We are a hydrodynamics research group with an indoor freshwater basin. We need a free-running, untethered model submarine for manoeuvring trials: turning circles, zig-zags, depth changes, and runs with one stern plane jammed while the others steer. We will build it ourselves, one a year at most, and use it for many campaigns. When the next hull form comes along, we want to change the outside and keep the drives, batteries and instruments.

The boat under study has an X stern, planes on its sail, a flat raised deck and a single propeller. Its length is 8.2 times its beam. We supply the lines; the scale is open within the limits below. In surface runs, cameras on the basin wall follow three marker lights on masts.

The model must log depth, speed, attitude and plane angles. It must come up by itself if it leaks, loses power or loses its commands. Charging and daily trimming must not mean opening anything watertight.

| Need | Target or limit |
|---|---|
| Length | 5.2 m at most |
| Width, planes at any angle | 0.75 m at most |
| Dry mass, for our hoist | 600 kg at most |
| Depth | 20 m |
| Speed, dived | 2.5 m/s |
| Running time | 8 h at 300 W average |
| Stern planes | each on its own, ±30° or more, 35°/s or faster |
| Sail planes | ±25° or more |
| Change of buoyancy while dived | ±2 kg or more |
| Dives to 5 m before any refilling | 3 or more |
| Marker lights, surfaced | centres 0.4 m or more above the water |
| Water | fresh, 5 to 25 °C |

# The design

**Scale, and what the water does**

At 20 m the water adds 2 bar. At 2.5 m/s the dynamic pressure is 0.5 × 1000 × 2.5² = 3.1 kPa, so a stalled stern plane of 0.049 m² takes about 150 N and a sail plane of 0.026 m² about 85 N.

A model at the full 5.2 m would have (5.2/4.6)³ = 1.44 times the volume of one of 4.6 m, all of it to be driven and turned, flood water included. I take 4.6 m by 560 mm.

**Only the middle is dry**

A hull dry to its skin encloses about 0.78 × π/4 × 0.56² × 4.6 = 0.88 m³. It would have to weigh 880 kg to dive, against 600 allowed. So a dry core and tail carry what must not get wet, and free-flooding cladding on four frames gives the shape. That also lets the next hull form go onto the same core. A new tail shape would need a new cone as well, since the cone is skin and pressure hull in one.

The core is a 6061 tube, 400 mm across with a 10 mm wall. Its hoop stress at 20 m is 0.2 × 200/10 = 4 MPa; buckling, estimated at 26 bar, is far off. The flat closures, 25 mm thick in their dish except within the tail's seat, take 1.24 × 0.2 × (192/25)² = 15 MPa, and about twice that round this seat; 6061-T6 yields at about 240.

Contents set the length. With its piston run in, each ballast unit's guide rods reach 675 mm from its seat. The lower rod runs at the height of the bars that clamp the four batteries, so these bars, 1020 mm from end to end with the inertial unit in their midst, must lie between the units. With two 13 mm seat offsets that makes 2396; 10 mm of clearance at one end and 14 at the other give 2420 over the end faces.

The flanges are welded on all round. Bonding them would leave a glue line as the only barrier to the water. Faces and seal bores are cut after welding, since heat would pull them out of true. Each closure has two O-rings and twelve M8 screws.

**Trimming with pistons, surfacing with air**

Trim needs a volume that is known at every moment. A pumped bladder would need a meter; a piston's stroke is its own measure. Two 100 mm pistons with 300 mm of stroke take 2.36 litres each, so from half stroke the pair gives ±2.36 kg.

Water at 20 m pushes each piston with 0.2 × 7854 = 1.57 kN; with an allowance for seals and guides, 1.76 kN. The motor gives 1 N m through 3:1 gears and a 3 mm lead, at 30% efficiency, rated at 1.8 kN. The screw locks itself.

Surfacing takes far more volume. To displace 66 litres, such a piston would need 8.4 m of stroke. So two 33-litre polyethylene tanks, open below, sit in bow and tail and are blown from a 3-litre, 232 bar bottle. A blow at 20 m takes 66 × 3/3 = 66 bar of bottle pressure, with 72 allowed; at 5 m, 33, with 36 allowed. No dive starts under 110 bar, so a full blow is always in hand.

**Four stern planes that may disagree**

Linking the planes in pairs would save two motors, but then no single plane could be jammed. Rods from the core would have to pass the propeller motor inside a 196 mm bore. So four 20 W gearmotors sit in the tail on one stainless carrier, each turning its stock through 2:1 bevels: 0.042 × 150 × 2 × 0.66 = 8 N m. A stalled plane asks 150 N × 0.03 m = 4.5 N m, plus about 1 N m of friction.

The 16 mm stocks are 316 in acetal bushes. With the load 135 mm outside the outer bush, bending is 51 MPa there, and 60 at the plane's cross-pin hole, whose notch about doubles it to 120. The steel yields at about 200, and its fatigue limit lies near that too.

Neighbouring planes can meet at their roots. At the 35° stops, the trailing corner 163 mm behind the stock swings 94 mm sideways; on a root that followed the cone it would lie at radius 87, and cross the line midway to its neighbour. I cut the root level at radius 100, which leaves 9.6 mm between neighbours on their stops.

**Sail planes and propeller**

Both sail planes share one 14 mm shaft, worked by a sealed 5 N m servo through equal levers. They ask 2 × 85 × 0.02 = 3.4 N m plus friction. The sail floods, so this shaft needs no seals.

The propeller motor gives 3.2 N m through 3:1, rated at 9 N m and held to 900 rpm: 850 W. I estimate 230 N of thrust at 2.5 m/s, or 575 W of useful work. Two angular-contact bearings take it, behind two pressure lip seals. The seven-bladed propeller is printed in nylon, because a three-axis mill can't reach between the blade roots.

**A skin that moves**

The hull's cladding is 7 mm ABS. Panels and casing are routed from sheet and bent hot without tools of their own; only the doubly curved ends and the sail skins are drawn into hollow tools, which make the outside the true face. Inside, a land is routed wherever a shell sits on a frame.

ABS moves about 1 mm a metre against the core in 15 K. Each shell of the hull is therefore held at one row of countersunk screws and, where it has other rows, slides 2 mm either way under shoulder screws there.

Frames, closures and planes are milled or routed from 6061 plate, and most other round metal pieces turned. At one a year only the forming tools, the tank mould and some drilling jigs are special to this model.

**Leads, assembly and daily work**

Batteries and electronics, but for the stern planes' board, ride on one tray that slides in from the bow and plugs into a dock at its aft end. Most power leads run along one side, most signals along the other. Twelve wet-mate connectors pass the closures.

Tail, ballast units and tray are built up on the bench. The tray goes in, the closures and tail go on, and the core is proved under vacuum. Then come keel, frames, foam, tanks and cladding, and last the stern planes, propeller and masts.

Two deck hatches reach the lifting eyes, trim discs, charging socket and air filler. On a leak, lost power, low air or a silent computer, a board with its own battery cuts the propeller and blows both tanks.

**Check against the brief**

- Length: met, 4.60 m of 5.2, and 4.60/0.56 = 8.2 times the beam.
- Width: met, 0.56 m with planes straight and 0.64 m with them on their stops, of 0.75.
- Dry mass: 530 kg estimated, of 600; to be weighed.
- Depth: met on paper for the core. The ballast drive is the thinnest point and not yet shown: 1.8 kN against 1.76, on guessed friction. That must be measured before release; if it leaves no more in hand, both motors need a slower gearbox than 12:1. Then to be tested at 20 m.
- Speed: to be tested; thrust and drag are estimates.
- Running time: met on paper; 4 × 12.8 × 60 = 3.07 kWh against 2.4, so cold and age may take a fifth. At full speed, with 850 W at the shaft alone, it lasts 3.6 h at best.
- Stern planes: met, ±35° at a rated 40°/s, for ±30° and 35°/s.
- Sail planes: met in range, ±30° for ±25°; the port plane's clearance from the sail's skin is too small for full speed, so both planes must move outboard, as said below.
- Buoyancy: met by volume, ±2.36 kg for ±2; at 20 m it hangs on the ballast drive, to be tested.
- Dives: met on paper, four to 5 m for the three asked, or two to 20 m.
- Lights: met, the lowest centre about 0.52 m above the water, for 0.4.
- Temperature: met; built at 20 °C, the longest slide takes 1.5 of its 2 mm at 5 °C.
- Surfacing by itself: provided for leaks, lost power and a silent computer. A lost command link has to be caught by the computer's software, still to be written. All to be tested in shallow water.
- Logging: provided, with sensors for depth, speed, attitude and plane angles; to be tested.
- Charging and daily trimming: met, both under the deck hatches.

**What I accept, and what is still open**

- Weight and buoyancy balance at 494 kg. If the model comes out at 530, up to about 40 of its 85 kg of lead must come off, and it will be less stiff in roll; how much has to be worked out from the weighed parts.
- Opening the core means taking off the bow and the fore tank.
- The planes have no brakes; a "jammed" one is held by its motor.
- Plugs for like duties fit each other, so those leads are labelled and tried before closing.
- Not accepted, but open: the port sail skin may lift an estimated 0.8 mm at full speed, and its plane's root clears it by only 81 − 80.1 = 0.9. Both planes must move outboard, on longer bush heads, before the sail is built.

design.py (build123d, millimetres) builds the pieces and their assembly, and ends with product, the parts list, where each made piece names the folder of its shop programs. Its other words: joins: how the copies of a body hold; cables: drawn only; order: each copy with the way it comes from, and how far; show: about six seconds of the product at work; yearly: how many are made in a year; spec: the ratings, loads, sizes and flows of such a product; balances: it walks, flies, swims or balances. Part 1 of 5:

FILE: design.py
"""Free-running model submarine: a dry aluminium core inside flooded cladding, with an X stern, sail planes and three marker masts."""

import functools
import math

from build123d import *


# Stations (x) run aft from the nose; heights (z) count from the hull axis.
# ---- hull lines
HULL_R = 280  # the hull under water is round
BOW_L, BOW_FULLNESS, NOSE_L = 1040, 0.46, 40
TAIL_OFFSETS = [(3340, 280), (3450, 276), (3560, 265), (3740, 234), (3850, 211), (3980, 182), (4135, 148), (4200, 133)]
CONE_OFFSETS = [(4135, 148), (4300, 105), (4470, 44)]
DECK_Z, SHOULDER_R, FLANK = 320, 95, 30
DECK_HALF = (HULL_R - SHOULDER_R - (DECK_Z - SHOULDER_R) * math.sin(math.radians(FLANK))) / math.cos(math.radians(FLANK))
CASING_RISE = (40, 850)
CASING_END = [(3340, DECK_Z, DECK_HALF), (3440, 316, 80), (3560, 294, 64), (3650, 268, 44), (3740, 238, 18), (3860, 190, 0)]  # station, height, half the flat
SKIN = 7
SEAM, BOND, SEAM_Z, SKIN_PLAY = 0.5, 0.08, 230, 0.08
# A formed wall strays by 1, so where a shell lies on a frame or the cone its inside is routed to a land, measured from the true outside
LAND, BOW_LAND, LAND_MARGIN, LAND_RAMP = 5.5, 5.2, 4, (15, 3)  # the bow is a closed ring, and has more play
FRAME_DEPTH = LAND + SKIN_PLAY
# ABS moves against the core by 1 mm a metre in 15 K, so each shell is fixed at one row of screws and slides 2 either way under the others
END_SEAM, SLIDE_HOLE_D, SLIDE_SINK, SLIDE_SHOULDER, SLIDE_HEAD = 3, 10, (18, 3), (6, 3), (14, 2.4)  # 0.5 of play under each head
HATCH, HATCH_OFFSET, HATCH_T, HATCH_PITCH = (160, 156, 12), 15, 5, 128  # over lifting eyes, trim discs, charging socket, air filler and gauge
FLOOD_D, FLOOD_ANGLE, LEAD_HOLE_D, LEAD_HOLE_X = 24, -76, 20, (1258, 2370, 3730)
VENT_X, VENT_L, VENT_W, VENT_T, VENT_PITCH = (424, 3196, 3985), 100, 32, 5, 76
AIR_HOLE_D, BOW_AIR_HOLES, FAIRING_AIR_HOLES = 8, (355, [67]), (3460, [31, 37])  # station, angles above the beam

# ---- core
MID_X, CORE_L, CORE_D, CORE_WALL = 2190, 2420, 400, 10
SOCKET_GAP, LINER_T = 1, 4  # raw tube strays by 1 on its radius: its ends are jacked round in the flanges for welding, and frames and saddles bear on it through rubber
FLANGE_D, FLANGE_T, FLANGE_SOCKET, FLANGE_FLAT, SEAL_D, SEAL_L, SEAL_LEAD = 460, 58, 18, 228, 384, 27, 1.5
CORE_TUBE_L = CORE_L - 2 * (FLANGE_T - FLANGE_SOCKET)
# The tube stands on the floor of each flange's socket and is welded to it all round; faces, seal bores and holes are cut afterwards.
WELD_RECESS = (442, 8)  # diameter and depth; it lets the torch in, and keeps the bead clear of the end frame
LUG_AT, LUG_W, LUG_HOLE_D = (70, -145), 28, 8.1
CLOSURE_T, SPIGOT_L, CLOSURE_PCD, CLOSURE_SCREWS = 15, 25, 432, 12
DISH_D, DISH_DEPTH, TAIL_WAY_D, TAIL_WAY_Z = 344, 15, 100, -38
CORE_RING, CORE_RING_Z = (375, 5.33), (-6.5, -17)
CONNECTOR_THREAD, PORT_THREAD, VALVE_THREAD = (16, 1.5), (13.16, 1.337), (20.96, 1.814)  # M16x1.5, G1/4 and G1/2
CONNECTOR_L, SENSOR_L, PROBE_L, PROBE_THREAD_L = 55, 50, 16, 8
FORE_CONNECTORS, AFT_CONNECTORS = [*((45 * k, -10) for k in range(3, -4, -1)), (120, -70), (0, -70), (82, -70)], [(-20, -152), (20, -152)]
FORE_DEPTH_PORT, TEST_PORT, RELIEF_PORT, AFT_DEPTH_PORT, LEAK_AT = (-120, -70), (45, -70), (-45, -70), (152, -10), (0, -180)
ANODE_AT = (70, -155)
LOG_X, LOG_Z, LOG_D, LOG_PITCH, LOG_SCREW_Z = 900, -243, 66, 44, -170
MODEM_X, MODEM_D = 805, 56

# ---- frames, keel and foam
FRAME_PITCH, FRAME_T, FRAME_ROW, FRAME_SPLIT = 750, 50, 17, 3
FRAME_X = [MID_X + (k - 1.5) * FRAME_PITCH for k in range(4)]
PANEL_L = 3 * FRAME_PITCH - END_SEAM
BOW_ENDS, FAIRING_ENDS = (NOSE_L, FRAME_X[0] - END_SEAM / 2), (FRAME_X[-1] + END_SEAM / 2, CONE_OFFSETS[0][0] - SEAM)
CLAMP_Y, CLAMP_Z, EYE_Z, WINDOW_AT = 238, 35, 244, (112, 240)
CHARGING_AT, CHARGING_PITCH, HATCH_INSERT_L = (45, 226), 36, 12
DECK_ANGLES, SIDE_ANGLES, UPPER_ANGLES, LOWER_ANGLES = (55,), (45, -14, -65), (4, 55), (-14, -65)
KEEL_L, KEEL_W, KEEL_T, KEEL_Z, KEEL_PIN = 2400, 80, 10, -255, (10, 50)
KEEL_HOLE_D, KEEL_SLOT = 10.4, 8  # the aft pin is free by 4 either way along the rail
# The lead lies forward against the tail's weight: dived, with the pistons at half stroke, 494 kg stand against 494 l, the centre of gravity 40 under that of buoyancy.
# The small blocks are set along the rail once for each cladding; after that, the pistons and the discs under the hatches trim it.
LEAD, LEAD_PITCH, LEAD_STEP, LEAD_TRIM = (170, 160, 50), 100, 174, 80
LEAD_X = [(k - 1.5) * LEAD_STEP - FRAME_PITCH for k in range(4)] + [LEAD_TRIM]
TRIM_BLOCK, TRIM_X, SPARE_TRIM_X = (130, 64, 30), (280, 470, 615), (-280, -135, 760, 905)
TRIM_DISC, TRIM_DISCS, TRIM_STUD_L, TRIM_STUD_SINK, TRIM_STUD_Z = (9, 50, 15), 2, 90, 12, -27
FLOOD_X = [MID_X + (k - 2.5) * FRAME_PITCH / 2 for k in range(6)]
FOAM_L, FOAM_R, FOAM_BASE, FOAM_HALF, FOAM_LEAN = 700, 272, 160, 160, 75

# ---- rack
TRAY_W, TRAY_T, TRAY_Z, TRAY_STOP, TRAY_STOP_PITCH, LOCK_AT = 224, 8, -110, (15, 90, 30), 70, (20, -138)
RAIL_W, RAIL_H, RAIL_Y, RAIL_SCREW_Y, RAIL_LIP, RAIL_SLOT = 30, 20, 100, 121, 5.5, (13, 9.5)
RAIL_FLARE, GLIDE = (3, 8), (12, 0.5)
RAIL_Z = TRAY_Z - TRAY_T - GLIDE[1] - RAIL_LIP
SADDLE_T, SADDLE_PITCH, SADDLE_PAD = 20, 772, (26, 32)  # middle and sweep of each pad, in degrees from the bottom
SADDLE_X, RAIL_L = [(k - 1.5) * SADDLE_PITCH for k in range(4)], 3 * SADDLE_PITCH + SADDLE_T
RACK_X = MID_X - CORE_L / 2 + FLANGE_T - FLANGE_SOCKET + RAIL_L / 2  # its fore end lies against the flange's lugs
RACK_SHOULDERS = (12, 20)  # the fore screws clamp it to them; the aft ones slide in theirs
TRAY_ENDS = (-RAIL_L / 2 - TRAY_STOP[0], RAIL_L / 2 - SADDLE_T - 2)
# Tray and rails are of one alloy and start from the fore saddle, so the dock's halves move together; a tray 10 K warmer than its rails closes their gap by 0.55.
DOCK, DOCK_NOSE, DOCK_GAP, DOCK_PIN, DOCK_PIN_PITCH = (30, 120, 36), (12, 84, 28), 1.5, (8, 17), 100
DOCK_X = SADDLE_X[-1] - (SADDLE_T + DOCK[0]) / 2 - DOCK_GAP
BATTERY, BATTERY_PITCH, BATTERY_SINK, POST = (198, 166, 170), 204, 3, (70, 55)
BATTERY_POCKET = (BATTERY[0] + 3, BATTERY[1] + 3, 11.5)
BAR_X, BAR, BAR_PITCH, BAR_ROD_L, SHEET = [-290, 290], (440, 30, 15), 416, 200, 3  # clear of the ballast units at full stroke
BATTERY_X = [x + side * BATTERY_PITCH / 2 for x in BAR_X for side in (-1, 1)]
BRIDGE_X, BRIDGE_FOOT, BRIDGE_SILL, BRIDGE_SCREW, LANE_Y, LANE_Z, LANE_D = [-770, -40, 790], 28, 30, (19, 70), 128, 10, 72
BOARD, BOARD_HOLES, STANDOFF_H = (100, 80, 1.6), (90, 70), 6
BOARD_X, BOARD_Y = (-1030, -900), -52
SOCKETS = {"J1": (-42, 12), "J2": (-42, -14), "J11": (42, 0), "J12": (42, 21), "J13": (42, -21)}
SOCKETS |= {f"J{3 + k}": at for k, at in enumerate([(-30, 33), (8, 33), (8, -33), (-30, -33), (-13, 33), (25, 33), (25, -33), (-13, -33)])}
EAR, EAR_T, PLUG_H = 12, 3, 8
UNITS = {  # size, and place on the tray
    "Computer": ((150, 90, 55), (-1005, 50)),
    "Radio modem": ((70, 60, 28), (-863, 60)),
    "Inertial unit": ((50, 60, 45), (32, -55)),
    "Contactor": ((60, 50, 60), (690, 60)),
    "Fuse": ((60, 26, 30), (590, 20)),
    "Backup battery": ((90, 60, 70), (590, -62)),
    "Backup charger": ((60, 40, 22), (705, -62)),
    "Propeller drive": ((150, 90, 50), (990, 50)),
    "Converter 24V": ((150, 44, 35), (990, -26)),
    "Converter 12V": ((60, 40, 22), (940, -75)),
    "Converter 5V": ((60, 40, 22), (1033, -75)),
}

# ---- main ballast, measured outboard from a tank's large end
# Two tanks of 33 l, open below, flood when their vents open; blown, they float the model with its deck 163 out of the water.
# Blowing both takes 36 bar from the bottle at 5 m and 72 at 20 m. No dive starts under 110 of its 232 bar, so a filling gives four shallow dives or two deep ones.
MAIN_SECTIONS = [(0, 264, 180, 108), (250, 228, 165, 111), (500, 175, 150, 114)]  # length, radius, height of the ridge, half the slot
MAIN_TAPER = (6, 10, 14)  # of its side at each section, in degrees
MAIN_WALL, MAIN_CORNER_R, MAIN_END_R, RIDGE_HALF, ROOF_FALL = 5, 16, 12, 40, 12
MAIN_FLOOD_D, MAIN_FLOOD_ANGLE, MAIN_FLOOD_AT = 25, -55, [(45, 259), (90, 253)]  # length, radius
VALVE_Z, VALVE_D, VALVE_L, BOSS_H, BOSS_AT = (45, 110), 36, 65, 14, [(160, 90), (175, -50)]
BEAD_R, BEAD_DEPTH, BEAD_ANGLES = 30, 4, (60, 6, -42)  # stiffen the large end
PLATE_T, SPACER_L, SPACER_ANGLES = 5, (120, 30), (60, -30)
# A blown tank lifts 343 N. Its plate takes 205 N; a steady on its small end takes the rest to the boom or the tail tube, and slides there as the tank grows with heat.
STEADY_BOSSES, STEADY_T, STEADY_RIM, STEADY_PLAY, STEADY_HOLE_D = (290, 40), 10, 30, 0.6, 8  # wide holes let it find its own place
BOOM_Z, BOOM_D, BOOM_WALL, BOOM_L, BOOM_FOOT, BOOM_SOCKET, BOOM_PCD = 65, 60, 3, 670, (110, 12), 6, 90
BOTTLE_X, BOTTLE_Z, BOTTLE_D, BOTTLE_L, BOTTLE_THREAD, CHOCK_Z, CHOCK_L = 2690, 254, 100, 500, (25, 2), (80, 360), 25
REGULATOR_D, REGULATOR_L, FILLER_Z, AIR_SEAT_R, AIR_THREAD_L, AIR_SENSOR_L = 40, 90, 74, 18, 8, 60
HIGH_THREAD, LOW_THREAD = (11.11, 1.27), (9.53, 1.058)  # 7/16-20 and 3/8-24 UNF
AIR_PORTS = {"Air sensor": (HIGH_THREAD, 180, 28), "Air gauge": (HIGH_THREAD, 145, FILLER_Z), "Air relief": (LOW_THREAD, 200, 52)}  # thread, angle, length along the regulator

# ---- ballast units, measured inboard from the cylinder's seat
TANK_Z, TANK_BORE, TANK_SEAT_D, TANK_SEAT, STROKE, PISTON_L, PISTON_AT = 100, 100, 110, 12, 300, 45, 20
TANK_L = STROKE + PISTON_L
HEAD_Z, HEAD_T, CASE_T = TANK_L - 6, 26, 32
CASE_Z = HEAD_Z + HEAD_T
TIE_PITCH, TIE_L, GUIDE_R, CASE_DOWEL, SEA_PORT_Z, MAGNET_R = 90, 410, 41, (57, 70), 142, 43
DOWEL_SLOT, DOWEL_LEAD = (6, 4.04, 9), 0.3  # length, width (within 0.02), depth; one ISO 2338 dowel locates the gear case, and the other, in this slot, only clocks it
HARD_COAT, STRAINER_L = 0.05, 10  # half of the coat grows outward, so the bore is honed larger by one coat
TANK_RING, TANK_RING_Z, PISTON_RING, PISTON_RING_Z = (106, 2.5), 6, (91, 5.33), (8, 18)
SPUR_M, WHEEL_TEETH, PINION_TEETH, WHEEL_FACE, PINION_FACE, LEAD_SCREW_PITCH = 1.25, 54, 18, 12, 14, 3
SPUR_CENTRES = SPUR_M * (WHEEL_TEETH + PINION_TEETH) / 2
TANK_BEARING = (25, 47, 12)  # 6005
LEAD_NUT, BREATHER, MAGNET_SINK, GUIDE_D, GUIDE_SINK, PISTON_THREAD_L = (20, 30), (-41, 0), 12, 10, 20, 23
GUIDE_BUSH = (10.4, 14, 8)  # short and easy, so that a rod may lean by 2 degrees in it
WEAR_BAND, WEAR_BAND_Z = (97, 10), 29  # root and width of its groove
GEARMOTOR_D, GEARMOTOR_L, GEARMOTOR_PILOT, GEARMOTOR_PCD, GEARMOTOR_SHAFT = 45, 135, 26, 37, 10

# ---- tail drives
CONE_X, CONE_BORE, CONE_FLOOR_X, CONE_SCREW_X, CONE_ANGLES = 4110, 190, 4256, 4122, (10, 90, 170)
TAIL_TUBE_D, TAIL_WALL, TAIL_FLANGE_D, TAIL_FLANGE_T = 210, 7, 270, 18
TAIL_SEAL_D, TAIL_SPIGOT, TAIL_PCD, TAIL_SCREWS, TAIL_RING = 220, 16, 248, 8, (212, 5)
TAIL_TUBE_X = MID_X + CORE_L / 2 + CLOSURE_T
TAIL_TUBE_L = CONE_X - TAIL_TUBE_X
CARRIER_X, CARRIER_T, CARRIER_PCD, SERVO_R, WIRE_WAY, WIRE_HOLE_D = 4144, 10, 205, 66, (84, 25), 12
BEVEL_M, BEVEL_WHEEL, BEVEL_PINION, BEVEL_FACE = 1.5, 40, 20, 10
STOCK_D, STOCK_END, STOCK_SHOULDER, STOCK_TIP, STOCK_KEY_Z, STOCK_PIN_Z = 16, 32.5, 54, 200, 46, 175
WHEEL_BACK, STOCK_CLIP = 36, (10, 20, 1.2)  # DIN 6799
TAIL_BILGE, TAIL_PROBE, TAIL_LIMBER = 225, (101, 10), (91, 8)  # angle of the bottom from the first stock; radius and angle beside it; radius and diameter
HOUSING_D, HOUSING_FOOT, HOUSING_SEAT, HOUSING_TOP, HOUSING_FLANGE, HOUSING_PCD = 32, 56.2, 116, 124, 54, 42
HOUSING_RING, HOUSING_RING_Z, LIP_SEAL, STOP_PIN, STOP_DEPTH, STOP_W = (28, 2.5), 105, (16, 26, 7), (8, 24), 4, 8.4
STOP_TOP = HOUSING_TOP - STOP_DEPTH + 0.5 + STOP_PIN[1]
LANTERN_D, LANTERN_L, LANTERN_SINK, GEARHEAD_PILOT, GEARHEAD_PCD, MOTOR_L = 84, 70, 2, 60, 70, 270
THRUST_BEARING, THRUST_D, THRUST_L, THRUST_FLAT, THRUST_PCD, THRUST_SINK = (17, 40, 12), 58, 64, 25, 49, 3  # 7203
ENCODER_PITCH, ENCODER_PAD, STOCK_KEY = 22, 36, (4, 14)
GLAND_D, GLAND_T, GLAND_L, GLAND_PCD, GLAND_RING, SHAFT_SEAL = 56, 8, 16, 72, (52, 2.5), (20, 35, 7)
GLAND_FLATS = 2 * STOCK_END - 2  # it comes out between the stocks
SHAFT_D, SHAFT_X, SHAFT_KEYS = 20, 4114, [(4126, 14, 18), (4501, 16, 45)]  # station, seat and length of each key
TAIL_BUSH, WATER_GROOVE, PROP_KEYWAY, LOCK_THREAD_X, PROP_THREAD_L, CONE_SCREW_L = (28, 40), (3, 11.5), (5, 10.3), 4139, 24, 20
SEAL_CHAMBER, TUNNEL_D, MAGNET_SEAT_D, STOCK_MAGNET_L = 46, 24, 6.1, 3
SHELF_Z, SHELF_L, SHELF_SCREW = 56, 290, (12, 78)
THRUST_X = CARRIER_X + CARRIER_T - THRUST_SINK
GEARHEAD_X = CARRIER_X + LANTERN_SINK - LANTERN_L
RUN, PRESS, SPIGOT_PLAY, ANODISED_PLAY = 0.05, 0.09, 0.25, 0.08  # off a running shaft; onto a pressed bush; off a large sealed spigot; off a small one
BUSH_EASE = 0.15  # an acetal bush closes in by its press, and a little more in water

# ---- stern planes and propeller
STOCK_X, PLANE_NOSE, PLANE_RANGE, PLANE_THICK, COLLAR_Z = 4200, -46, 35, 0.15, 140
PLANE_SECTIONS = [(80, 210), (382, 170)]  # radius, chord
PLANE_GAP, TRAILING_EDGE = 3, 1.6
PLANE_HEEL = 100  # the root's trailing corner is cut level at this radius, so that neighbouring planes clear each other on their stops
STOP_SWING = PLANE_RANGE - math.degrees((STOP_W - STOP_PIN[0]) / HOUSING_PCD)
TRIP_T, TRIP_W, TRIP_CHORD, PLANE_TRIP_L = 0.5, 3.5, 0.28, 238
PROP_X, PROP_L, PROP_HUB, PROP_BORE, PROP_PITCH, BLADES = 4472, 58, (86, 62), 16, 250, 7
PROP_WASHER = (17, 30, 3)  # spreads the thrust from the nylon hub onto the shaft's shoulder
BLADE = [(26, 36, 10, 0), (48, 46, 9, -3), (70, 54, 7.5, -2), (90, 57, 5.5, 5), (107, 50, 4, 16), (118, 34, 3, 27), (122, 14, 2, 34)]  # radius, chord, thickness, skew

# ---- sail, measured from the foot of its leading edge
SAIL_X, SAIL_CHORD, SAIL_H, CAP_H, CAP_SPIGOT = 1275, 795, 358, 45, 10
SAIL_SKIN, SAIL_LAND = 8, 27  # ABS, stiff enough between its screws to stay clear of the planes under way; the flat on which the skins meet aft
SAIL_THICK, SAIL_EDGE = 0.2, 4
SAIL_SCREWS = [(127, 33), (166, 33), (595, 33), (127, 233), (166, 233), (595, 330)]
SAIL_TRIP_X, CAP_VENT_X, CAP_VENT_D, CAP_AIR_HOLE_X = 175, 350, 20, 120
CAP_RIM, CAP_RIM_Z = (28, 12), 35
SAIL_AXIS_X, SAIL_AXIS_Z, SAIL_RANGE = 145, 272, 30
SAIL_PLANE_ROOT, SAIL_PLANE_SECTIONS = 81, [(0, -45, 180), (165, -42, 140)]  # span, leading edge, chord
FOOT_X, FOOT_H, FOOT_SCREWS, SAIL_WAY_X, AERIAL_X = (90, 620), 45, [(250, 50), (250, -50), (480, 32), (480, -32)], 310, 525
YOKE_X, YOKE_Z, YOKE_H, PILLAR_AT, PILLAR_GRIP, BUSH_SEAT_Y = (90, 176), 220, 70, (102, 44), 18, 64
SAIL_SHAFT_D, SAIL_SHAFT_L, SAIL_PIN_Y, SAIL_BUSH_D, SAIL_BUSH_HEAD, PILLAR_D, PILLAR_THREAD_L = 14, 280, 120, 20, 24, 14, 15
CRANK_Z, LEVER_L, LEVER_T, LEVER_Y, LINK_T, SERVO_SCREWS = 75, 40, 12, -16, 4, [(117, 9), (237, -4)]

# ---- masts
MAST_D, MAST_BORE, GLOBE_D, STEM_L, LAMP_THREAD = 16, 12, 66, 20, (10, 1)
FORE_MAST, AFT_MAST = (740, 375, 0), (3842, 622, -6)  # station, length to the globe's centre, rake from the skin's normal
BRACKET_H, BRACKET_W, BRACKET_T, BRACKET_BACK = 62, 22, 4, 26
MAST_FOOT_PITCH, MAST_FOOT_H, MAST_STEP, MAST_CLAMP = 44, 42, 8, (18, 34)
MID_MAST_X, MID_MAST_L, MID_MAST_RAKE, PIVOT_Z, PIVOT_PITCH = 2464, 377, -15, 36, 68
BLOCK, BLOCK_TOP, CHEEK_T, FERRULE_L, PLUG_AT = (68, 26, 46), 30, 6, 45, (23, 205)
SOCKET_H, SOCKET_FLOOR, SOCKET_STUD, FERRULE_SOCKET, MAST_THREAD_L = 28, 6, 15, 20, 12
STEM_D, STEM_BORE, STEM_THREAD_L = 14, 5, 10
GLOBE_SEAT = GLOBE_D / 2 - 1
LAMP_H = GLOBE_SEAT + STEM_L
LAMP_LEAD_D, LAMP_LEAD_R, MAST_TIE_Z = 4, 10.3, ([180], [145, 270])  # on the fore and the aft mast
LEAD_TAPE, LEAD_TAPE_X, DECK_LEAD_ANGLE = (62, 16, 0.3), (932, 1168), 105

PITCH = {3: 0.5, 4: 0.7, 5: 0.8, 6: 1, 8: 1.25, 10: 1.5, 12: 1.75, 16: 2}
CLEAR = {3: 3.4, 4: 4.5, 5: 5.5, 6: 6.6, 8: 9}
SHOULDER_SCREWS = {6: (5, 9.5, 10, 4.5), 8: (6, 11, 13, 5.5), 10: (8, 13, 16, 7)}  # thread and head, by shoulder
WIDE_WASHER = (6.4, 18, 1.6)  # ISO 7093, under M6 heads on plastics and on the rails
UP, DOWN = (Align.CENTER, Align.CENTER, Align.MIN), (Align.CENTER, Align.CENTER, Align.MAX)


# ======== lines of hull and foils
def sin(angle):
    return math.sin(math.radians(angle))


def cos(angle):
    return math.cos(math.radians(angle))


def polar(r, angle):
    return r * cos(angle), r * sin(angle)


def fair(rows, x, column=1):
    """A fair curve through a table of offsets, level at its first station."""
    if x <= rows[0][0]:
        return rows[0][column]
    rates = [(b[column] - a[column]) / (b[0] - a[0]) for a, b in zip(rows, rows[1:])]
    slopes = [0, *((p + q) / 2 for p, q in zip(rates, rates[1:])), rates[-1]]
    k = sum(x > row[0] for row in rows[1:-1])
    step = rows[k + 1][0] - rows[k][0]
    t = (x - rows[k][0]) / step
    return rows[k][column] + step * t * (rates[k] * t * (3 - 2 * t) + (1 - t) * (slopes[k] * (1 - t) - slopes[k + 1] * t))


def hull_radius(x):
    return HULL_R * (1 - (1 - x / BOW_L) ** 2) ** BOW_FULLNESS if x < BOW_L else fair(TAIL_OFFSETS, x)


def casing_radius(angle, top, half):
    """From the axis to the casing's flank, shoulder or deck, at an angle above the beam."""
    high = top - SHOULDER_R
    if half * sin(angle) >= top * cos(angle):
        return top / sin(angle)
    if (half + SHOULDER_R * cos(FLANK)) * sin(angle) <= (high + SHOULDER_R * sin(FLANK)) * cos(angle):
        return (half * cos(FLANK) + high * sin(FLANK) + SHOULDER_R) / cos(max(angle - FLANK, 0))
    return half * cos(angle) + high * sin(angle) + math.sqrt(SHOULDER_R**2 - (half * sin(angle) - high * cos(angle)) ** 2)


def skin_point(x, angle):
    """The outside at a station and an angle from the starboard beam. The casing grows out of the bow and sinks into the tail with a fillet."""
    r, above = hull_radius(x), math.degrees(math.asin(sin(angle)))
    if above > 0 and x <= CASING_END[0][0]:
        t = min(max((x - CASING_RISE[0]) / (CASING_RISE[1] - CASING_RISE[0]), 0), 1)
        r += t * t * (3 - 2 * t) * (casing_radius(above, DECK_Z, DECK_HALF) - HULL_R)
    elif above > 0 and x < CASING_END[-1][0]:
        proud = casing_radius(above, fair(CASING_END, x), fair(CASING_END, x, 2)) - r
        blend = min((x - CASING_END[0][0]) ** 2 / 6000, 9)
        r += max(proud, 0) + max(blend - abs(proud), 0) ** 2 / (4 * blend)
    return Vector(x, *polar(r, angle))


def skin_plane(x, angle):
    """Tangent to the skin, with z outward and x aft."""
    along = skin_point(x + 0.5, angle) - skin_point(x - 0.5, angle)
    around = skin_point(x, angle + 0.1) - skin_point(x, angle - 0.1)
    return Plane(skin_point(x, angle), x_dir=along, z_dir=around.cross(along))


def skin_line(x, depth, side, past=1):
    """Points round the upper (1) or lower (-1) half at a station, so deep under the skin, and some degrees past the beam."""
    points, count = [], 60 if side > 0 else 16
    for k in range(count + 1):
        at = x
        for _ in range(4 if depth else 1):
            plane = skin_plane(at, side * ((180 + 2 * past) * k / count - past))
            at = x + depth * plane.z_dir.X
        spot = plane.origin - plane.z_dir * depth
        points.append((spot.Y, spot.Z))
    return points


def stations(start, end, count=32):
    """Sections of a shell, closer together toward its ends."""
    return [start + (end - start) * (1 - cos(180 * k / count)) / 2 for k in range(count + 1)]


def midship_section(depth):
    r, shoulder, high = HULL_R - depth, SHOULDER_R - depth, DECK_Z - SHOULDER_R
    knuckle = (DECK_HALF + shoulder * cos(FLANK), high + shoulder * sin(FLANK))
    with BuildSketch() as section:
        with BuildLine():
            Line(polar(r, FLANK), knuckle)
            RadiusArc(knuckle, (DECK_HALF, DECK_Z - depth), -shoulder)
            mirror(about=Plane.YZ)
            Line((DECK_HALF, DECK_Z - depth), (-DECK_HALF, DECK_Z - depth))
            ThreePointArc(polar(r, FLANK), (0, -r), polar(r, 180 - FLANK))
        make_face()
    return section.sketch


def cone_land(x):
    """The radius of the fairings' land on the tail cone."""
    plane = skin_plane(CONE_SCREW_X, 90)
    return plane.origin.Z - (LAND + (x - CONE_SCREW_X) * plane.z_dir.X) / plane.z_dir.Z


def flank_seam(side):
    """Square to the flank between side panel and casing, facing up."""
    return Plane((0, side * (HULL_R - SEAM_Z * sin(FLANK)) / cos(FLANK), SEAM_Z), z_dir=(0, -side * sin(FLANK), cos(FLANK)))


def foil_half(u, chord, thick, edge):
    """Half the thickness of a symmetric NACA section at a share of its chord."""
    return 5 * thick * chord * (0.2969 * math.sqrt(u) - 0.126 * u - 0.3516 * u**2 + 0.2843 * u**3 - 0.1036 * u**4) + u * edge / 2


def foil_points(chord, thick, edge, depth=0, count=24):
    """One side of the section from nose to tail, so deep under its surface."""
    points = [(depth, 0)]
    for k in range(1, count + 1):
        u = 1 - cos(90 * k / count)
        y = foil_half(u, chord, thick, edge)
        slope = math.atan2(y - foil_half(u - 1e-8, chord, thick, edge), chord * 1e-8)
        points.append((u * chord + depth * math.sin(slope), y - depth * math.cos(slope)))
    return points


def foil(plane, nose, chord, thick, edge=TRAILING_EDGE):
    side = [(nose + x, y) for x, y in foil_points(chord, thick, edge)]
    points = side[::-1] + [(x, -y) for x, y in side[1:]]
    with BuildSketch(plane) as section:
        with BuildLine():
            Spline(*points)
            Line(points[-1], points[0])
        make_face()
    return section.sketch


def sail_half(depth):
    """The starboard half of the sail's plan, so deep under its surface."""
    points = foil_points(SAIL_CHORD, SAIL_THICK, SAIL_EDGE, depth)
    with BuildSketch() as plan:
        with BuildLine():
            Spline(*points)
            Polyline(points[-1], (points[-1][0], -10), (depth, -10), points[0])
        make_face()
        Rectangle(2 * SAIL_CHORD, 20, align=(Align.CENTER, Align.MAX), mode=Mode.SUBTRACT)
    return plan.sketch


def sail_room(start, end):
    """The plan inside the sail's skins between two stations."""
    with BuildSketch() as plan:
        add(sail_half(SAIL_SKIN + SKIN_PLAY))
        mirror(about=Plane.XZ)
        with Locations(((start + end) / 2, 0)):
            Rectangle(end - start, SAIL_CHORD, mode=Mode.INTERSECT)
    return plan.sketch


def on_sail(x, z, side):
    half = [foil_half((x + step) / SAIL_CHORD, SAIL_CHORD, SAIL_THICK, SAIL_EDGE) for step in (-0.5, 0, 0.5)]
    return Plane((x, side * half[1], z), x_dir=(0, 0, 1), z_dir=(half[0] - half[2], side, 0)).location


def plane_trip(side):
    """Where the turbulence trip lies on one face of a stern plane."""
    def spot(u, radius, chord):
        return Vector(PLANE_NOSE + u * chord, side * foil_half(u, chord, PLANE_THICK, TRAILING_EDGE), radius)

    root, tip = (spot(TRIP_CHORD, *section) for section in PLANE_SECTIONS)
    along = (tip - root).normalized()
    across = spot(TRIP_CHORD + 0.001, *PLANE_SECTIONS[1]) - tip
    return Plane(tip - along * (PLANE_TRIP_L / 2 + 1), x_dir=along, z_dir=along.cross(across) * side).location


# ======== places
HULL, FLIP = Pos(0, 0, HULL_R), Rot(180, 0, 0)
TO_X, TO_Y = Rot(0, 90, 0), Rot(-90, 0, 0)


def aft(x, z=0):
    return HULL * Plane((x, 0, z), x_dir=(0, 1, 0), z_dir=(1, 0, 0)).location


def forward(x, z=0):
    return HULL * Plane((x, 0, z), x_dir=(0, -1, 0), z_dir=(-1, 0, 0)).location


def tail(x):
    """On the shaft line, with x and y along the stocks."""
    return aft(x) * Rot(0, 0, 45)


def circle(d, count, z=0, start=0):
    return [Pos(*polar(d / 2, start + 360 * k / count), z) for k in range(count)]


def grid(length, width, z=0):
    return [Pos(i * length / 2, j * width / 2, z) for i in (-1, 1) for j in (-1, 1)]


def each(frames, *places):
    return [frame * place for frame in frames for place in places]


def within(frame, places):
    return each([frame.inverse()], *places)


def on_skin(rows, angles):
    return [HULL * skin_plane(x, angle).location for x in rows for angle in angles]


def both(angles):
    return [*angles, *(180 - angle for angle in angles)]


def either_side(x, y, z=0):
    return [Pos(side * x, y, z) for side in (-1, 1)]


def under_skin(x, pitch, d):
    """The two seats of a diameter inside the skin, facing down, under a fitting on the centre line."""
    plane, seats = skin_plane(x, 90), []
    for along in (-pitch / 2, pitch / 2):
        rim = [skin_point(x + (along + u) * plane.x_dir.X, 90 + math.degrees(v / plane.origin.Z)) for u, v in (polar(d / 2, 45 * k) for k in range(5))]
        sag = min(plane.to_local_coords(point).Z for point in rim)
        seats.append(HULL * plane.location * Pos(along, 0, sag - SKIN - SKIN_PLAY) * FLIP)
    return seats


MIDSHIP, FAIRING = HULL * Pos(MID_X, 0, 0), HULL * Pos(FRAME_X[-1], 0, 0)
HALF_TURN = [Rot(0, 0, 0), Rot(0, 0, 180)]
SIDES = each([MIDSHIP], *HALF_TURN)
PANEL_ROWS = [x + math.copysign(FRAME_ROW, MID_X - x) for x in FRAME_X]
FIXED_ROWS, SLIDING_ROWS = PANEL_ROWS[1:2], PANEL_ROWS[:1] + PANEL_ROWS[2:]
DECK_SCREWS, DECK_SLIDES = (on_skin(rows, both(DECK_ANGLES)) for rows in (FIXED_ROWS, SLIDING_ROWS))
SIDE_SCREWS, SIDE_SLIDES = (within(MIDSHIP, on_skin(rows, SIDE_ANGLES)) for rows in (FIXED_ROWS, SLIDING_ROWS))
BOW_SCREWS = {side: on_skin([FRAME_X[0] - FRAME_ROW], both(angles)) for side, angles in ((1, UPPER_ANGLES), (-1, LOWER_ANGLES))}
CONE_SCREWS = {side: on_skin([CONE_SCREW_X], [side * angle for angle in CONE_ANGLES]) for side in (1, -1)}
FAIRING_SLIDES = {side: on_skin([FRAME_X[-1] + FRAME_ROW], both(angles)) for side, angles in ((1, UPPER_ANGLES), (-1, LOWER_ANGLES))}
HATCHES = [HULL * Pos(x, 0, DECK_Z - FRAME_DEPTH) * turn for x, turn in zip(FRAME_X[::3], HALF_TURN[::-1])]  # x outboard
HATCH_HOLES = circle(HATCH_PITCH, 2, 0, 90)
VENTS, LEAD_HOLES = on_skin(VENT_X, [90]), on_skin(LEAD_HOLE_X, [90])
VENT_SCREWS = each(VENTS, *circle(VENT_PITCH, 2, VENT_T))
VENT_NUTS = [place for x in VENT_X for place in under_skin(x, VENT_PITCH, 8)]
FRAMES = [aft(x) for x in FRAME_X]
CHARGING_SOCKET = Pos(*CHARGING_AT, FRAME_T / 2)
FOAMS = [MIDSHIP * Rot(side * FOAM_LEAN, 0, 0) for side in (-1, 1)]
KEEL = MIDSHIP * Pos(0, 0, KEEL_Z)
KEEL_SCREWS = [Pos(x - MID_X, 0, -KEEL_T) * FLIP for x in FRAME_X]
LEAD_SCREWS, SPARE_TRIM_HOLES = ([Pos(x, 0, -KEEL_T) * place * FLIP for x in row for place in circle(LEAD_PITCH, 2)] for row in ([*LEAD_X, *TRIM_X], SPARE_TRIM_X))

CLOSURES = [forward(MID_X - CORE_L / 2), aft(MID_X + CORE_L / 2)]
CLOSURE_HOLES = circle(CLOSURE_PCD, CLOSURE_SCREWS, CLOSURE_T, 180 / CLOSURE_SCREWS)
CORE_TUBE = aft(MID_X - CORE_TUBE_L / 2)
DISH_Z = DISH_DEPTH - SPIGOT_L
CONNECTORS = [closure * Pos(*at, CLOSURE_T) for closure, places in zip(CLOSURES, (FORE_CONNECTORS, AFT_CONNECTORS)) for at in places]
KEEL_PIN_PLACE = Pos(0, KEEL_Z - KEEL_T + KEEL_PIN[1], -FLANGE_T / 2) * TO_Y * FLIP
TRIM_SEAT = Pos(0, FLANGE_FLAT, TRIM_STUD_Z) * TO_Y
DEPTH_SENSORS = [closure * Pos(*at, DISH_Z) * FLIP for closure, at in zip(CLOSURES, (FORE_DEPTH_PORT, AFT_DEPTH_PORT))]
LEAK_PROBES = each(CLOSURES, Pos(*LEAK_AT, -SPIGOT_L) * FLIP)
LOG, MODEM = HULL * Pos(LOG_X, 0, LOG_Z), HULL * Pos(MODEM_X, 0, LOG_Z)
LOG_ARM = MID_X - CORE_L / 2 - CLOSURE_T - LOG_X
LOG_BRACKET_HOLES = each([Pos(0, LOG_SCREW_Z, CLOSURE_T)], *circle(LOG_PITCH, 2))

SPACERS = [Pos(*polar(CLOSURE_PCD / 2, angle)) for level in SPACER_ANGLES for angle in both([level])]
TANK_PLATES = [closure * Pos(0, 0, CLOSURE_T + length) for closure, length in zip(CLOSURES, SPACER_L)]
MAIN_TANKS = each(TANK_PLATES, Pos(0, 0, PLATE_T + BOSS_H))
MAIN_FLOODS = [Rot(0, 0, angle) * Pos(r, 0, z) * TO_X for z, r in MAIN_FLOOD_AT for angle in both([MAIN_FLOOD_ANGLE])]
TANK_BOSSES = [place for at in BOSS_AT for place in either_side(*at)]
STEADY_HOLES = grid(*STEADY_BOSSES)
STEADIES = each(MAIN_TANKS, Pos(0, 0, MAIN_SECTIONS[-1][0] + BOSS_H))
STEADY_WASHERS = each(STEADIES, *grid(*STEADY_BOSSES, STEADY_T))
BOOM_SEAT, BOOM_HOLES = Pos(0, BOOM_Z, CLOSURE_T), circle(BOOM_PCD, 4, 0, 45)
RIDGE_FALL = math.degrees(math.atan2(MAIN_SECTIONS[0][2] - MAIN_SECTIONS[-1][2], MAIN_SECTIONS[-1][0]))
VALVE_BOSSES = [Pos(0, MAIN_SECTIONS[0][2]) * Rot(RIDGE_FALL, 0, 0) * Pos(0, 0, z) * TO_Y for z in VALVE_Z]
VENT_VALVES, BLOW_VALVES = (each(MAIN_TANKS, boss * Pos(0, 0, BOSS_H)) for boss in VALVE_BOSSES)
BOTTLE, REGULATOR, CHOCKS = aft(BOTTLE_X, BOTTLE_Z), aft(BOTTLE_X + BOTTLE_L, BOTTLE_Z), [aft(BOTTLE_X + z) for z in CHOCK_Z]
AIR_SEATS = {name: Rot(0, 0, angle) * Pos(AIR_SEAT_R, 0, z) * TO_X for name, (_, angle, z) in AIR_PORTS.items()}

RACK = HULL * Pos(RACK_X, 0, 0)
TRAY, RACK_SIDES = RACK * Pos(0, 0, TRAY_Z), each([RACK], *HALF_TURN)
SADDLES = [aft(RACK_X + x) for x in SADDLE_X]
RAIL_WASHERS = each(RACK_SIDES, *(Pos(x, RAIL_SCREW_Y, RAIL_Z + RAIL_H) for x in SADDLE_X))
DOCK_PLUG, DOCK_SOCKET, DOCK_HOLES = TRAY * Pos(DOCK_X, 0), RACK * Pos(SADDLE_X[-1], 0, RAIL_Z), circle(DOCK[1] + EAR, 2, 0, 90)
BATTERIES = [TRAY * Pos(x, 0, -BATTERY_SINK) for x in BATTERY_X]
BARS = [TRAY * Pos(x, 0, BATTERY[2] - BATTERY_SINK) for x in BAR_X]
BAR_HOLES = [Pos(x, 0) * place for x in BAR_X for place in circle(BAR_PITCH, 2)]
UNIT_HOLES = [Pos(*at) * place for size, at in UNITS.values() for place in circle(size[0] + EAR, 2)]
BRIDGE_HOLES = [Pos(x + BRIDGE_SCREW[0], side * BRIDGE_SCREW[1]) for x in BRIDGE_X for side in (-1, 1)]
BRIDGE_EYES = [RACK * Pos(x, side * LANE_Y, LANE_Z) * TO_X for x in BRIDGE_X for side in (-1, 1)]
TRAY_STOP_PLACE = TRAY * Pos(TRAY_ENDS[0] + TRAY_STOP[0] / 2, 0, -TRAY_T)
TRAY_STOP_HOLES, LOCK_SCREWS = circle(TRAY_STOP_PITCH, 2, 0, 90), each([forward(RACK_X + TRAY_ENDS[0])], *either_side(*LOCK_AT))
SHELF = HULL * Pos(CARRIER_X, 0, SHELF_Z)
SHELF_BOARD = Pos(BOARD[0] / 2 - SHELF_L, 0, SHEET)
SHELF_SCREWS = [forward(CARRIER_X - SHEET) * Pos(side * SHELF_SCREW[0], SHELF_SCREW[1]) for side in (-1, 1)]
BOARD_SEATS = [SHELF * SHELF_BOARD, *(TRAY * Pos(x, BOARD_Y) for x in BOARD_X)]
BOARDS = each(BOARD_SEATS, Pos(0, 0, STANDOFF_H))

TANK_SEAT_PLACE = Pos(0, TANK_Z, TANK_SEAT - SPIGOT_L) * Rot(0, 180, 0)
TANKS, TIE_HOLES = each(CLOSURES, TANK_SEAT_PLACE), each([TANK_SEAT_PLACE], *grid(TIE_PITCH, TIE_PITCH, TANK_SEAT))
PISTONS, PISTON_MAGNET = each(TANKS, Pos(0, 0, PISTON_AT)), Pos(*polar(MAGNET_R, 135), PISTON_L)
TANK_BEARINGS = each(TANKS, Pos(0, 0, CASE_Z - TANK_BEARING[2]), Pos(0, 0, CASE_Z + WHEEL_FACE + 4))
TANK_MOTORS = each(TANKS, Pos(SPUR_CENTRES, 0, CASE_Z + CASE_T) * FLIP)
REED_SWITCHES = each(TANKS, *(Pos(-TIE_PITCH / 2, TIE_PITCH / 2, z) for z in (PISTON_L - 5, HEAD_Z - 7)))
GEARMOTOR_HOLES = circle(GEARMOTOR_PCD, 4, 0, 45)
GUIDES, CASE_DOWELS = circle(2 * GUIDE_R, 2, 0, 90), circle(2 * CASE_DOWEL[0], 2, 0, CASE_DOWEL[1])

TAIL_FLANGES = [aft(TAIL_TUBE_X), forward(CONE_X)]
TAIL_HOLES = circle(TAIL_PCD, TAIL_SCREWS, 0, 180 / TAIL_SCREWS)
CONE, CARRIER, GLAND, GEARHEAD = tail(CONE_X), tail(CARRIER_X), tail(CONE_FLOOR_X), tail(GEARHEAD_X)
THRUST_HOUSING = tail(CARRIER_X + CARRIER_T)
THRUST_BEARINGS = [tail(THRUST_X), tail(THRUST_X + THRUST_BEARING[2])]

COUPLING, COUPLING_SCREW = tail(GEARHEAD_X + 6), Pos(0, 18, 12) * TO_Y
CONE_NUT, CONE_SCREW = tail(PROP_X + PROP_L), Pos(0, 6 + CONE_SCREW_L, 12) * TO_Y  # the screw locks the nut for running astern
CARRIER_DOWEL, WIRE_HOLES = Pos(*polar(CARRIER_PCD / 2, 20)), circle(2 * WIRE_WAY[0], 4, 0, -WIRE_WAY[1])
CARRIER_PROBE = Pos(*polar(TAIL_PROBE[0], TAIL_BILGE + TAIL_PROBE[1])) * FLIP  # in the sump between carrier and tail flange, where a leak at the moving seals gathers
STOCKS = [HULL * Pos(STOCK_X, 0, 0) * Rot(45 + 90 * k, 0, 0) for k in range(4)]  # upper port, lower port, lower starboard, upper starboard
SERVOS = each(STOCKS, Plane((CARRIER_X - STOCK_X, 0, SERVO_R), x_dir=(0, 0, 1), z_dir=(1, 0, 0)).location)
HOUSING_HOLES = [Pos(*polar(HOUSING_PCD / 2, angle), HOUSING_TOP) for angle in (80, 180, -80)]
ENCODER_HOLES = each(STOCKS, *circle(ENCODER_PITCH, 2, THRUST_FLAT))
WHEEL_SCREW = Pos(-14, 0, WHEEL_BACK + 5.5) * Rot(0, -90, 0)
PINION_SCREWS = each(SERVOS, Pos(11, 0, 19) * TO_X) + each(TANK_MOTORS, Pos(10, 0, 11) * TO_X)
PLANE_TRIPS = each(STOCKS, plane_trip(1), plane_trip(-1))
SHAFT_KEY_SEATS = [Pos(seat / 2 - 3, 0, x - SHAFT_X) * TO_X for x, seat, _ in SHAFT_KEYS]
STOCK_KEY_SEAT = Pos(3.5, 0, STOCK_KEY_Z) * TO_X

SAIL = HULL * Pos(SAIL_X, 0, DECK_Z)
SAIL_HOLES = {side: [on_sail(x, z, side) for x, z in SAIL_SCREWS] for side in (1, -1)}
SAIL_AXIS, CRANK_AXIS = (SAIL * Pos(SAIL_AXIS_X, 0, z) * Rot(90, 0, 0) for z in (SAIL_AXIS_Z, CRANK_Z))  # z to port
SAIL_ENDS = [SAIL_AXIS, SAIL_AXIS * FLIP]
LEVERS = each([CRANK_AXIS, SAIL_AXIS], Pos(0, 0, -LEVER_Y))
LINK_PINS = each(LEVERS, Pos(LEVER_L, 0, LEVER_T))
SAIL_TRIPS = [SAIL * on_sail(SAIL_TRIP_X, SAIL_H / 2, side) for side in (1, -1)]
PILLARS = [Pos(PILLAR_AT[0], side * PILLAR_AT[1]) for side in (-1, 1)]
PILLAR_WASHERS = each([SAIL], *each(PILLARS, Pos(0, 0, FOOT_H - PILLAR_GRIP) * FLIP))
SWITCH = HULL * Pos(1180, 50, DECK_Z - SKIN) * FLIP

MAST_FEET = on_skin([FORE_MAST[0], AFT_MAST[0]], [90])
MASTS = [foot * Rot(0, mast[2], 0) for foot, mast in zip(MAST_FEET, (FORE_MAST, AFT_MAST))]
FOOT_WASHERS = [place for mast in (FORE_MAST, AFT_MAST) for place in under_skin(mast[0], MAST_FOOT_PITCH, WIDE_WASHER[1])]
MAST_CLAMPS = each(MASTS, Pos(MAST_CLAMP[0], 0, MAST_CLAMP[1]) * Rot(90, 0, 0))
MAST_HEADS = [place * Pos(0, 0, mast[1] - LAMP_H - BRACKET_H) for place, mast in zip(MASTS, (FORE_MAST, AFT_MAST))]
PIVOT_FOOT = HULL * Pos(MID_MAST_X, 0, DECK_Z)
PIVOT = PIVOT_FOOT * Pos(0, 0, PIVOT_Z) * Rot(90, 0, 0)
MID_MAST = PIVOT_FOOT * Pos(0, 0, PIVOT_Z) * Rot(0, MID_MAST_RAKE, 0)
STEMS = [*each(MAST_HEADS, Pos(0, 0, BRACKET_H)), MID_MAST * Pos(0, 0, MID_MAST_L - LAMP_H)]
MAST_TUBES = [mast[1] - LAMP_H - BRACKET_H - 2 - MAST_STEP for mast in (FORE_MAST, AFT_MAST)] + [MID_MAST_L - LAMP_H - FERRULE_L + FERRULE_SOCKET - BLOCK_TOP - SOCKET_FLOOR]


def across(frames, z, length):
    """Cross pins through shafts, centred."""
    return each(frames, Pos(0, -length / 2, z) * TO_Y)


def raised(places, z):
    return each(places, Pos(0, 0, z))


AT = {  # parts that come in along their own z
    "Closure screw": each(CLOSURES, *CLOSURE_HOLES),
    "Strainer": each(CLOSURES, Pos(0, SEA_PORT_Z, CLOSURE_T)),
    "Log screw": each([LOG, MODEM], *circle(LOG_PITCH, 2, SHEET)),
    "Log bracket screw": raised(each(CLOSURES[:1], *LOG_BRACKET_HOLES), SHEET),
    "Wide washer": RAIL_WASHERS + PILLAR_WASHERS + FOOT_WASHERS + STEADY_WASHERS,
    "Rail screw": raised(RAIL_WASHERS, WIDE_WASHER[2]),
    "Fore rack screw": each(CLOSURES[:1], *either_side(*LUG_AT, -SEAL_L - RACK_SHOULDERS[0])),
    "Aft rack screw": each(SADDLES[-1:], *either_side(*LUG_AT, SADDLE_T / 2)),
    "Tray screw": LOCK_SCREWS,
    "Tray stop screw": raised(each([TRAY_STOP_PLACE], *TRAY_STOP_HOLES), TRAY_T),
    "Dock screw": raised(each([DOCK_PLUG, DOCK_SOCKET], *DOCK_HOLES), EAR_T),
    "Bar rod": raised(each([TRAY], *BAR_HOLES), BAR_ROD_L - TRAY_T),
    "Bar nut": each(BARS, *circle(BAR_PITCH, 2, BAR[2])),
    "Unit screw": raised(each([TRAY], *UNIT_HOLES, *BRIDGE_HOLES), EAR_T),
    "Standoff": each(BOARD_SEATS, *grid(*BOARD_HOLES)),
    "Board screw": each(BOARDS, *grid(*BOARD_HOLES, BOARD[2])),
    "Tie rod": each(TANKS, *grid(TIE_PITCH, TIE_PITCH, TIE_L)),
    "Tie nut": each(TANKS, *grid(TIE_PITCH, TIE_PITCH, CASE_Z + CASE_T)),
    "Guide bush": raised(each(TANKS, *GUIDES), CASE_Z - GUIDE_BUSH[2]),
    "Fore spacer": raised(each(CLOSURES[:1], *SPACERS), CLOSURE_T),
    "Aft spacer": raised(each(CLOSURES[1:], *SPACERS), CLOSURE_T),
    "Plate screw": raised(each(TANK_PLATES, *SPACERS[:2]), PLATE_T),
    "Plate stud": each(TANK_PLATES, *SPACERS[2:]),
    "Tank boss": each(MAIN_TANKS, *each(TANK_BOSSES, FLIP), *raised(STEADY_HOLES, MAIN_SECTIONS[-1][0])),
    "Steady screw": raised(STEADY_WASHERS, WIDE_WASHER[2]),
    "Boom screw": raised(each([CLOSURES[0] * BOOM_SEAT], *BOOM_HOLES), BOOM_FOOT[1]),
    **{name: [REGULATOR * place] for name, place in AIR_SEATS.items()},
    "Boss screw": each(TANK_PLATES, *each(TANK_BOSSES, FLIP)),
    "Valve boss": each(MAIN_TANKS, *VALVE_BOSSES),
    "Vent valve": VENT_VALVES,
    "Blow valve": BLOW_VALVES,
    "Tail screw": raised(each(TAIL_FLANGES, *TAIL_HOLES), TAIL_FLANGE_T),
    "Gland screw": each([GLAND * FLIP], *circle(GLAND_PCD, 4, GLAND_T, 45)),
    "Carrier screw": each([CARRIER * FLIP], *circle(CARRIER_PCD, 4, 0, 45)),
    "Thrust screw": each([CARRIER * FLIP], *circle(THRUST_PCD, 4, -LANTERN_SINK, 45)),
    "Lantern screw": each([CARRIER], *circle(GEARHEAD_PCD, 4, CARRIER_T, 45)),
    "Coupling key": [tail(SHAFT_X) * SHAFT_KEY_SEATS[0]],
    "Propeller key": [tail(SHAFT_X) * SHAFT_KEY_SEATS[1]],
    "Coupling screw": [COUPLING * COUPLING_SCREW],
    "Cone screw": [CONE_NUT * CONE_SCREW],
    "Stock bush": each(STOCKS, Pos(0, 0, HOUSING_FOOT) * FLIP, Pos(0, 0, HOUSING_TOP - LIP_SEAL[2] - 2)),
    "Housing screw": each(STOCKS, *HOUSING_HOLES),
    "Stock key": each(STOCKS, STOCK_KEY_SEAT),
    "Wheel screw": each(STOCKS, WHEEL_SCREW),
    "Plane pin": across(STOCKS, STOCK_PIN_Z, 28),
    "Stop pin": each(STOCKS, Pos(HOUSING_PCD / 2, 0, STOP_TOP) * FLIP),
    "Plane trip": PLANE_TRIPS,
    "Tip trip": each(STOCKS, Pos(PLANE_NOSE + TRIP_CHORD * PLANE_SECTIONS[1][1], 0, PLANE_SECTIONS[1][0]) * Rot(0, 0, 90)),
    "Pinion screw": PINION_SCREWS,
    "Motor screw": raised(each(SERVOS + TANK_MOTORS, *GEARMOTOR_HOLES), CARRIER_T),
    "Encoder screw": raised(ENCODER_HOLES, 3),
    "Shelf screw": SHELF_SCREWS,
    "Frame screw": [HULL * Pos(x, side * CLAMP_Y, CLAMP_Z) for x in FRAME_X for side in (-1, 1)],
    "Lifting eye": [HULL * Pos(x, 0, EYE_Z) for x in FRAME_X[::3]],
    "Hatch insert": each(HATCHES, *HATCH_HOLES),
    "Hatch screw": raised(each(HATCHES, *HATCH_HOLES), HATCH_T),
    "Socket screw": each([FRAMES[0] * CHARGING_SOCKET], *circle(CHARGING_PITCH, 2, EAR_T)),
    "Keel pin": each(CLOSURES, KEEL_PIN_PLACE),
    "Trim stud": raised(each(CLOSURES, TRIM_SEAT), TRIM_STUD_L - TRIM_STUD_SINK),
    "Trim disc": each(CLOSURES, *(TRIM_SEAT * Pos(0, 0, k * TRIM_DISC[2]) for k in range(TRIM_DISCS))),
    "Trim nut": raised(each(CLOSURES, TRIM_SEAT), TRIM_DISCS * TRIM_DISC[2]),
    "Keel screw": each([KEEL], *KEEL_SCREWS, *LEAD_SCREWS),
    "Foam block": FOAMS,
    "Cladding screw": each(SIDES, *SIDE_SCREWS) + DECK_SCREWS + BOW_SCREWS[1] + BOW_SCREWS[-1] + CONE_SCREWS[1] + CONE_SCREWS[-1],
    "Sliding screw": raised(each(SIDES, *SIDE_SLIDES) + DECK_SLIDES + FAIRING_SLIDES[1] + FAIRING_SLIDES[-1], -FRAME_DEPTH),
    "Vent screw": VENT_SCREWS,
    "Vent nut": VENT_NUTS,
    "Sail washer": [SAIL * Pos(*at, -SKIN) * FLIP for at in FOOT_SCREWS],
    "Sail bolt": [SAIL * Pos(*at, -SKIN - 2) * FLIP for at in FOOT_SCREWS],
    "Pillar screw": raised(PILLAR_WASHERS, WIDE_WASHER[2]) + each([SAIL], *raised(PILLARS, YOKE_Z + PILLAR_GRIP)),
    "Sail bush": raised(SAIL_ENDS, BUSH_SEAT_Y),
    "Servo screw": [SAIL * Pos(*at, FOOT_H + 6) for at in SERVO_SCREWS],
    "Sail pin": across(LEVERS, LEVER_T / 2, 24) + across(SAIL_ENDS, SAIL_PIN_Y, 24),
    "Link screw": LINK_PINS,
    "Sail screw": each([SAIL], *SAIL_HOLES[1], *SAIL_HOLES[-1]),
    "Sail trip": SAIL_TRIPS,
    "Sail plane": raised(SAIL_ENDS, SAIL_PLANE_ROOT),
    "Foot insert": each(MAST_FEET, *each(circle(MAST_FOOT_PITCH, 2, 0.1), FLIP)),
    "Foot screw": raised(FOOT_WASHERS, WIDE_WASHER[2]),
    "Clamp screw": raised(MAST_CLAMPS, 8),
    "Clamp nut": raised(each(MAST_CLAMPS, FLIP), 8),
    "Lead tape": on_skin(LEAD_TAPE_X, [DECK_LEAD_ANGLE]),
    "Bracket screw": raised(MAST_HEADS, BRACKET_T),
    "Pivot washer": each([PIVOT_FOOT * FLIP], *circle(PIVOT_PITCH, 2, SKIN)),
    "Pivot screw": each([PIVOT_FOOT * FLIP], *circle(PIVOT_PITCH, 2, SKIN + 1)),
    "Stem nut": each(STEMS[:2], Pos(0, 0, -BRACKET_T) * FLIP),
    "Pivot bolt": raised([PIVOT], BLOCK[1] / 2 + CHEEK_T),
    "Pivot nut": raised([PIVOT * FLIP], BLOCK[1] / 2 + CHEEK_T),
}


# ======== features
def outline(*corners):
    """The half section of a round piece through corners (diameter, z), each with its chamfer if it has one."""
    spots, points = [Vector(corner[0] / 2, corner[1]) for corner in corners], []
    for k, (corner, spot) in enumerate(zip(corners, spots)):
        neighbours = (spots[k - 1], spots[(k + 1) % len(spots)])
        points += [spot + (other - spot).normalized() * corner[2] for other in neighbours] if len(corner) > 2 else [spot]
    with BuildSketch(Plane.XZ) as section:
        with BuildLine():
            Polyline(*points, close=True)
        make_face()
    return section.sketch


def groove_half(ring):
    return round(0.59 * ring[1], 1)


def ring_groove(ring, z):
    """The outside groove of an O-ring (bore, cord)."""
    (bore, cord), half = ring, groove_half(ring)
    revolve(outline((bore, z - half), (bore + 2 * cord, z - half), (bore + 2 * cord, z + half), (bore, z + half)), Axis.Z, mode=Mode.SUBTRACT)


def drilled(places, d, depth):
    with Locations(*places):
        Hole(d / 2, depth)


def seat(places, d, depth, lead=0.5):
    """A fitted bore with its lead-in."""
    with Locations(*places):
        Cylinder(d / 2, depth, align=DOWN, mode=Mode.SUBTRACT)
        Cone(d / 2, d / 2 + lead, lead, align=DOWN, mode=Mode.SUBTRACT)


def tapped(places, d, depth, under=0):
    """A blind thread, with its core hole two pitches deeper."""
    mouths = each(places, Pos(0, 0, -under))
    drilled(mouths, d, depth)
    drilled(mouths, round(d - PITCH[d], 1), depth + 2 * PITCH[d])


def countersunk(places, d, depth):
    """For ISO 10642."""
    with Locations(*places):
        CounterSinkHole(CLEAR[d] / 2, 1.12 * d, depth, 90)


def skin_screws(places, d):
    """Countersunk holes for ISO 10642 in a curved skin."""
    drilled(places, CLEAR[d], 2 * SKIN)
    with BuildPart() as sink:
        for z in (1, -0.8 * d):
            with BuildSketch(Plane.XY.offset(z)):
                Circle(1.12 * d + z)
        loft()
    with Locations(*places):
        add(sink.part.transform_geometry(Matrix()), mode=Mode.SUBTRACT)


def sliding_holes(places):
    """Wide holes and spot faces for shoulder screws."""
    drilled(places, SLIDE_HOLE_D, 2 * SKIN)
    drilled(places, *SLIDE_SINK)


def land_steps(width, wall):
    """Across a land and its two ramps: the distance from its middle, and the depth under the outside."""
    half, (run, rise) = width / 2 + LAND_MARGIN, LAND_RAMP
    return [(-half - run, wall + rise), (-half, wall), (half, wall), (half + run, wall + rise)]


def frame_lands(xs, wall=LAND):
    """Routed inside a shell where it lies on frames."""
    for x in xs:
        loft([Plane.YZ.offset(x + along) * midship_section(depth) for along, depth in land_steps(FRAME_T, wall)], ruled=True, mode=Mode.SUBTRACT)


def cone_steps():
    """Across the land on the tail cone: the distance from its screws, and the radius."""
    return [(along, cone_land(CONE_SCREW_X + along) + LAND - depth) for along, depth in land_steps(CONE_OFFSETS[0][0] - CONE_X, LAND)]


def fairing_lands():
    frame_lands([0])
    steps = cone_steps()
    with BuildSketch(Plane.XZ.shift_origin((CONE_SCREW_X - FRAME_X[-1], 0, 0))) as half:
        Polygon((steps[0][0], 0), (steps[-1][0], 0), *steps[::-1], align=None)
    revolve(half.sketch, Axis.X, mode=Mode.SUBTRACT)


def keyseat(place, width, length):
    with BuildSketch(place) as slot:
        SlotOverall(length, width)
    extrude(slot.sketch, width, mode=Mode.SUBTRACT)


def keyway(width, reach):
    """DIN 6885, right through a hub, toward +x."""
    Box(reach, width, 400, align=(Align.MIN, Align.CENTER, Align.CENTER), mode=Mode.SUBTRACT)


def bent_strip(*corners, t=SHEET):
    """The edge of a folded sheet, seen from the side, about its middle line; the inside radius is one thickness."""
    with BuildSketch(Plane.XZ) as edge:
        with BuildLine():
            FilletPolyline(*corners, radius=1.5 * t)
        trace(line_width=t)
    return edge.sketch


def tooth_gap(module, teeth, backlash=0.1):
    """The gap between two 20 degree involute teeth, about +x."""
    pitch_r = module * teeth / 2
    base, root, tip = pitch_r * cos(20), pitch_r - 1.25 * module, pitch_r + 1.2 * module

    def flank(r):
        roll = math.acos(min(base / r, 1))
        half = (math.pi * module / 2 + backlash) / (2 * pitch_r) + math.tan(roll) - roll - (math.tan(math.radians(20)) - math.radians(20))
        return polar(r, math.degrees(half))

    start = max(base, root)
    with BuildSketch() as gap:
        with BuildLine():
            Spline(*(flank(start + (tip - start) * k / 4) for k in range(5)))
            if root < base:
                Line(flank(root), flank(base))
            mirror(about=Plane.XZ)
            for x, y in (flank(root), flank(tip)):
                Line((x, y), (x, -y))
        make_face()
    return gap.sketch


# ======== cladding
def make_nose_cap():
    length, spigot_d, spigot_l = NOSE_L - BOND, 2 * hull_radius(NOSE_L) - 3 * SKIN, 10
    with BuildPart() as cap:
        with BuildSketch(Plane.XZ):
            with BuildLine():
                rim = (hull_radius(length), -length)
                TangentArc((0, 0), rim, tangent=(1, 0))
                Polyline(rim, (spigot_d / 2, -length), (spigot_d / 2, 1 - length - spigot_l), (spigot_d / 2 - 1, -length - spigot_l), (0, -length - spigot_l), (0, 0))
            make_face()
        revolve(axis=Axis.Z)
    return cap.part
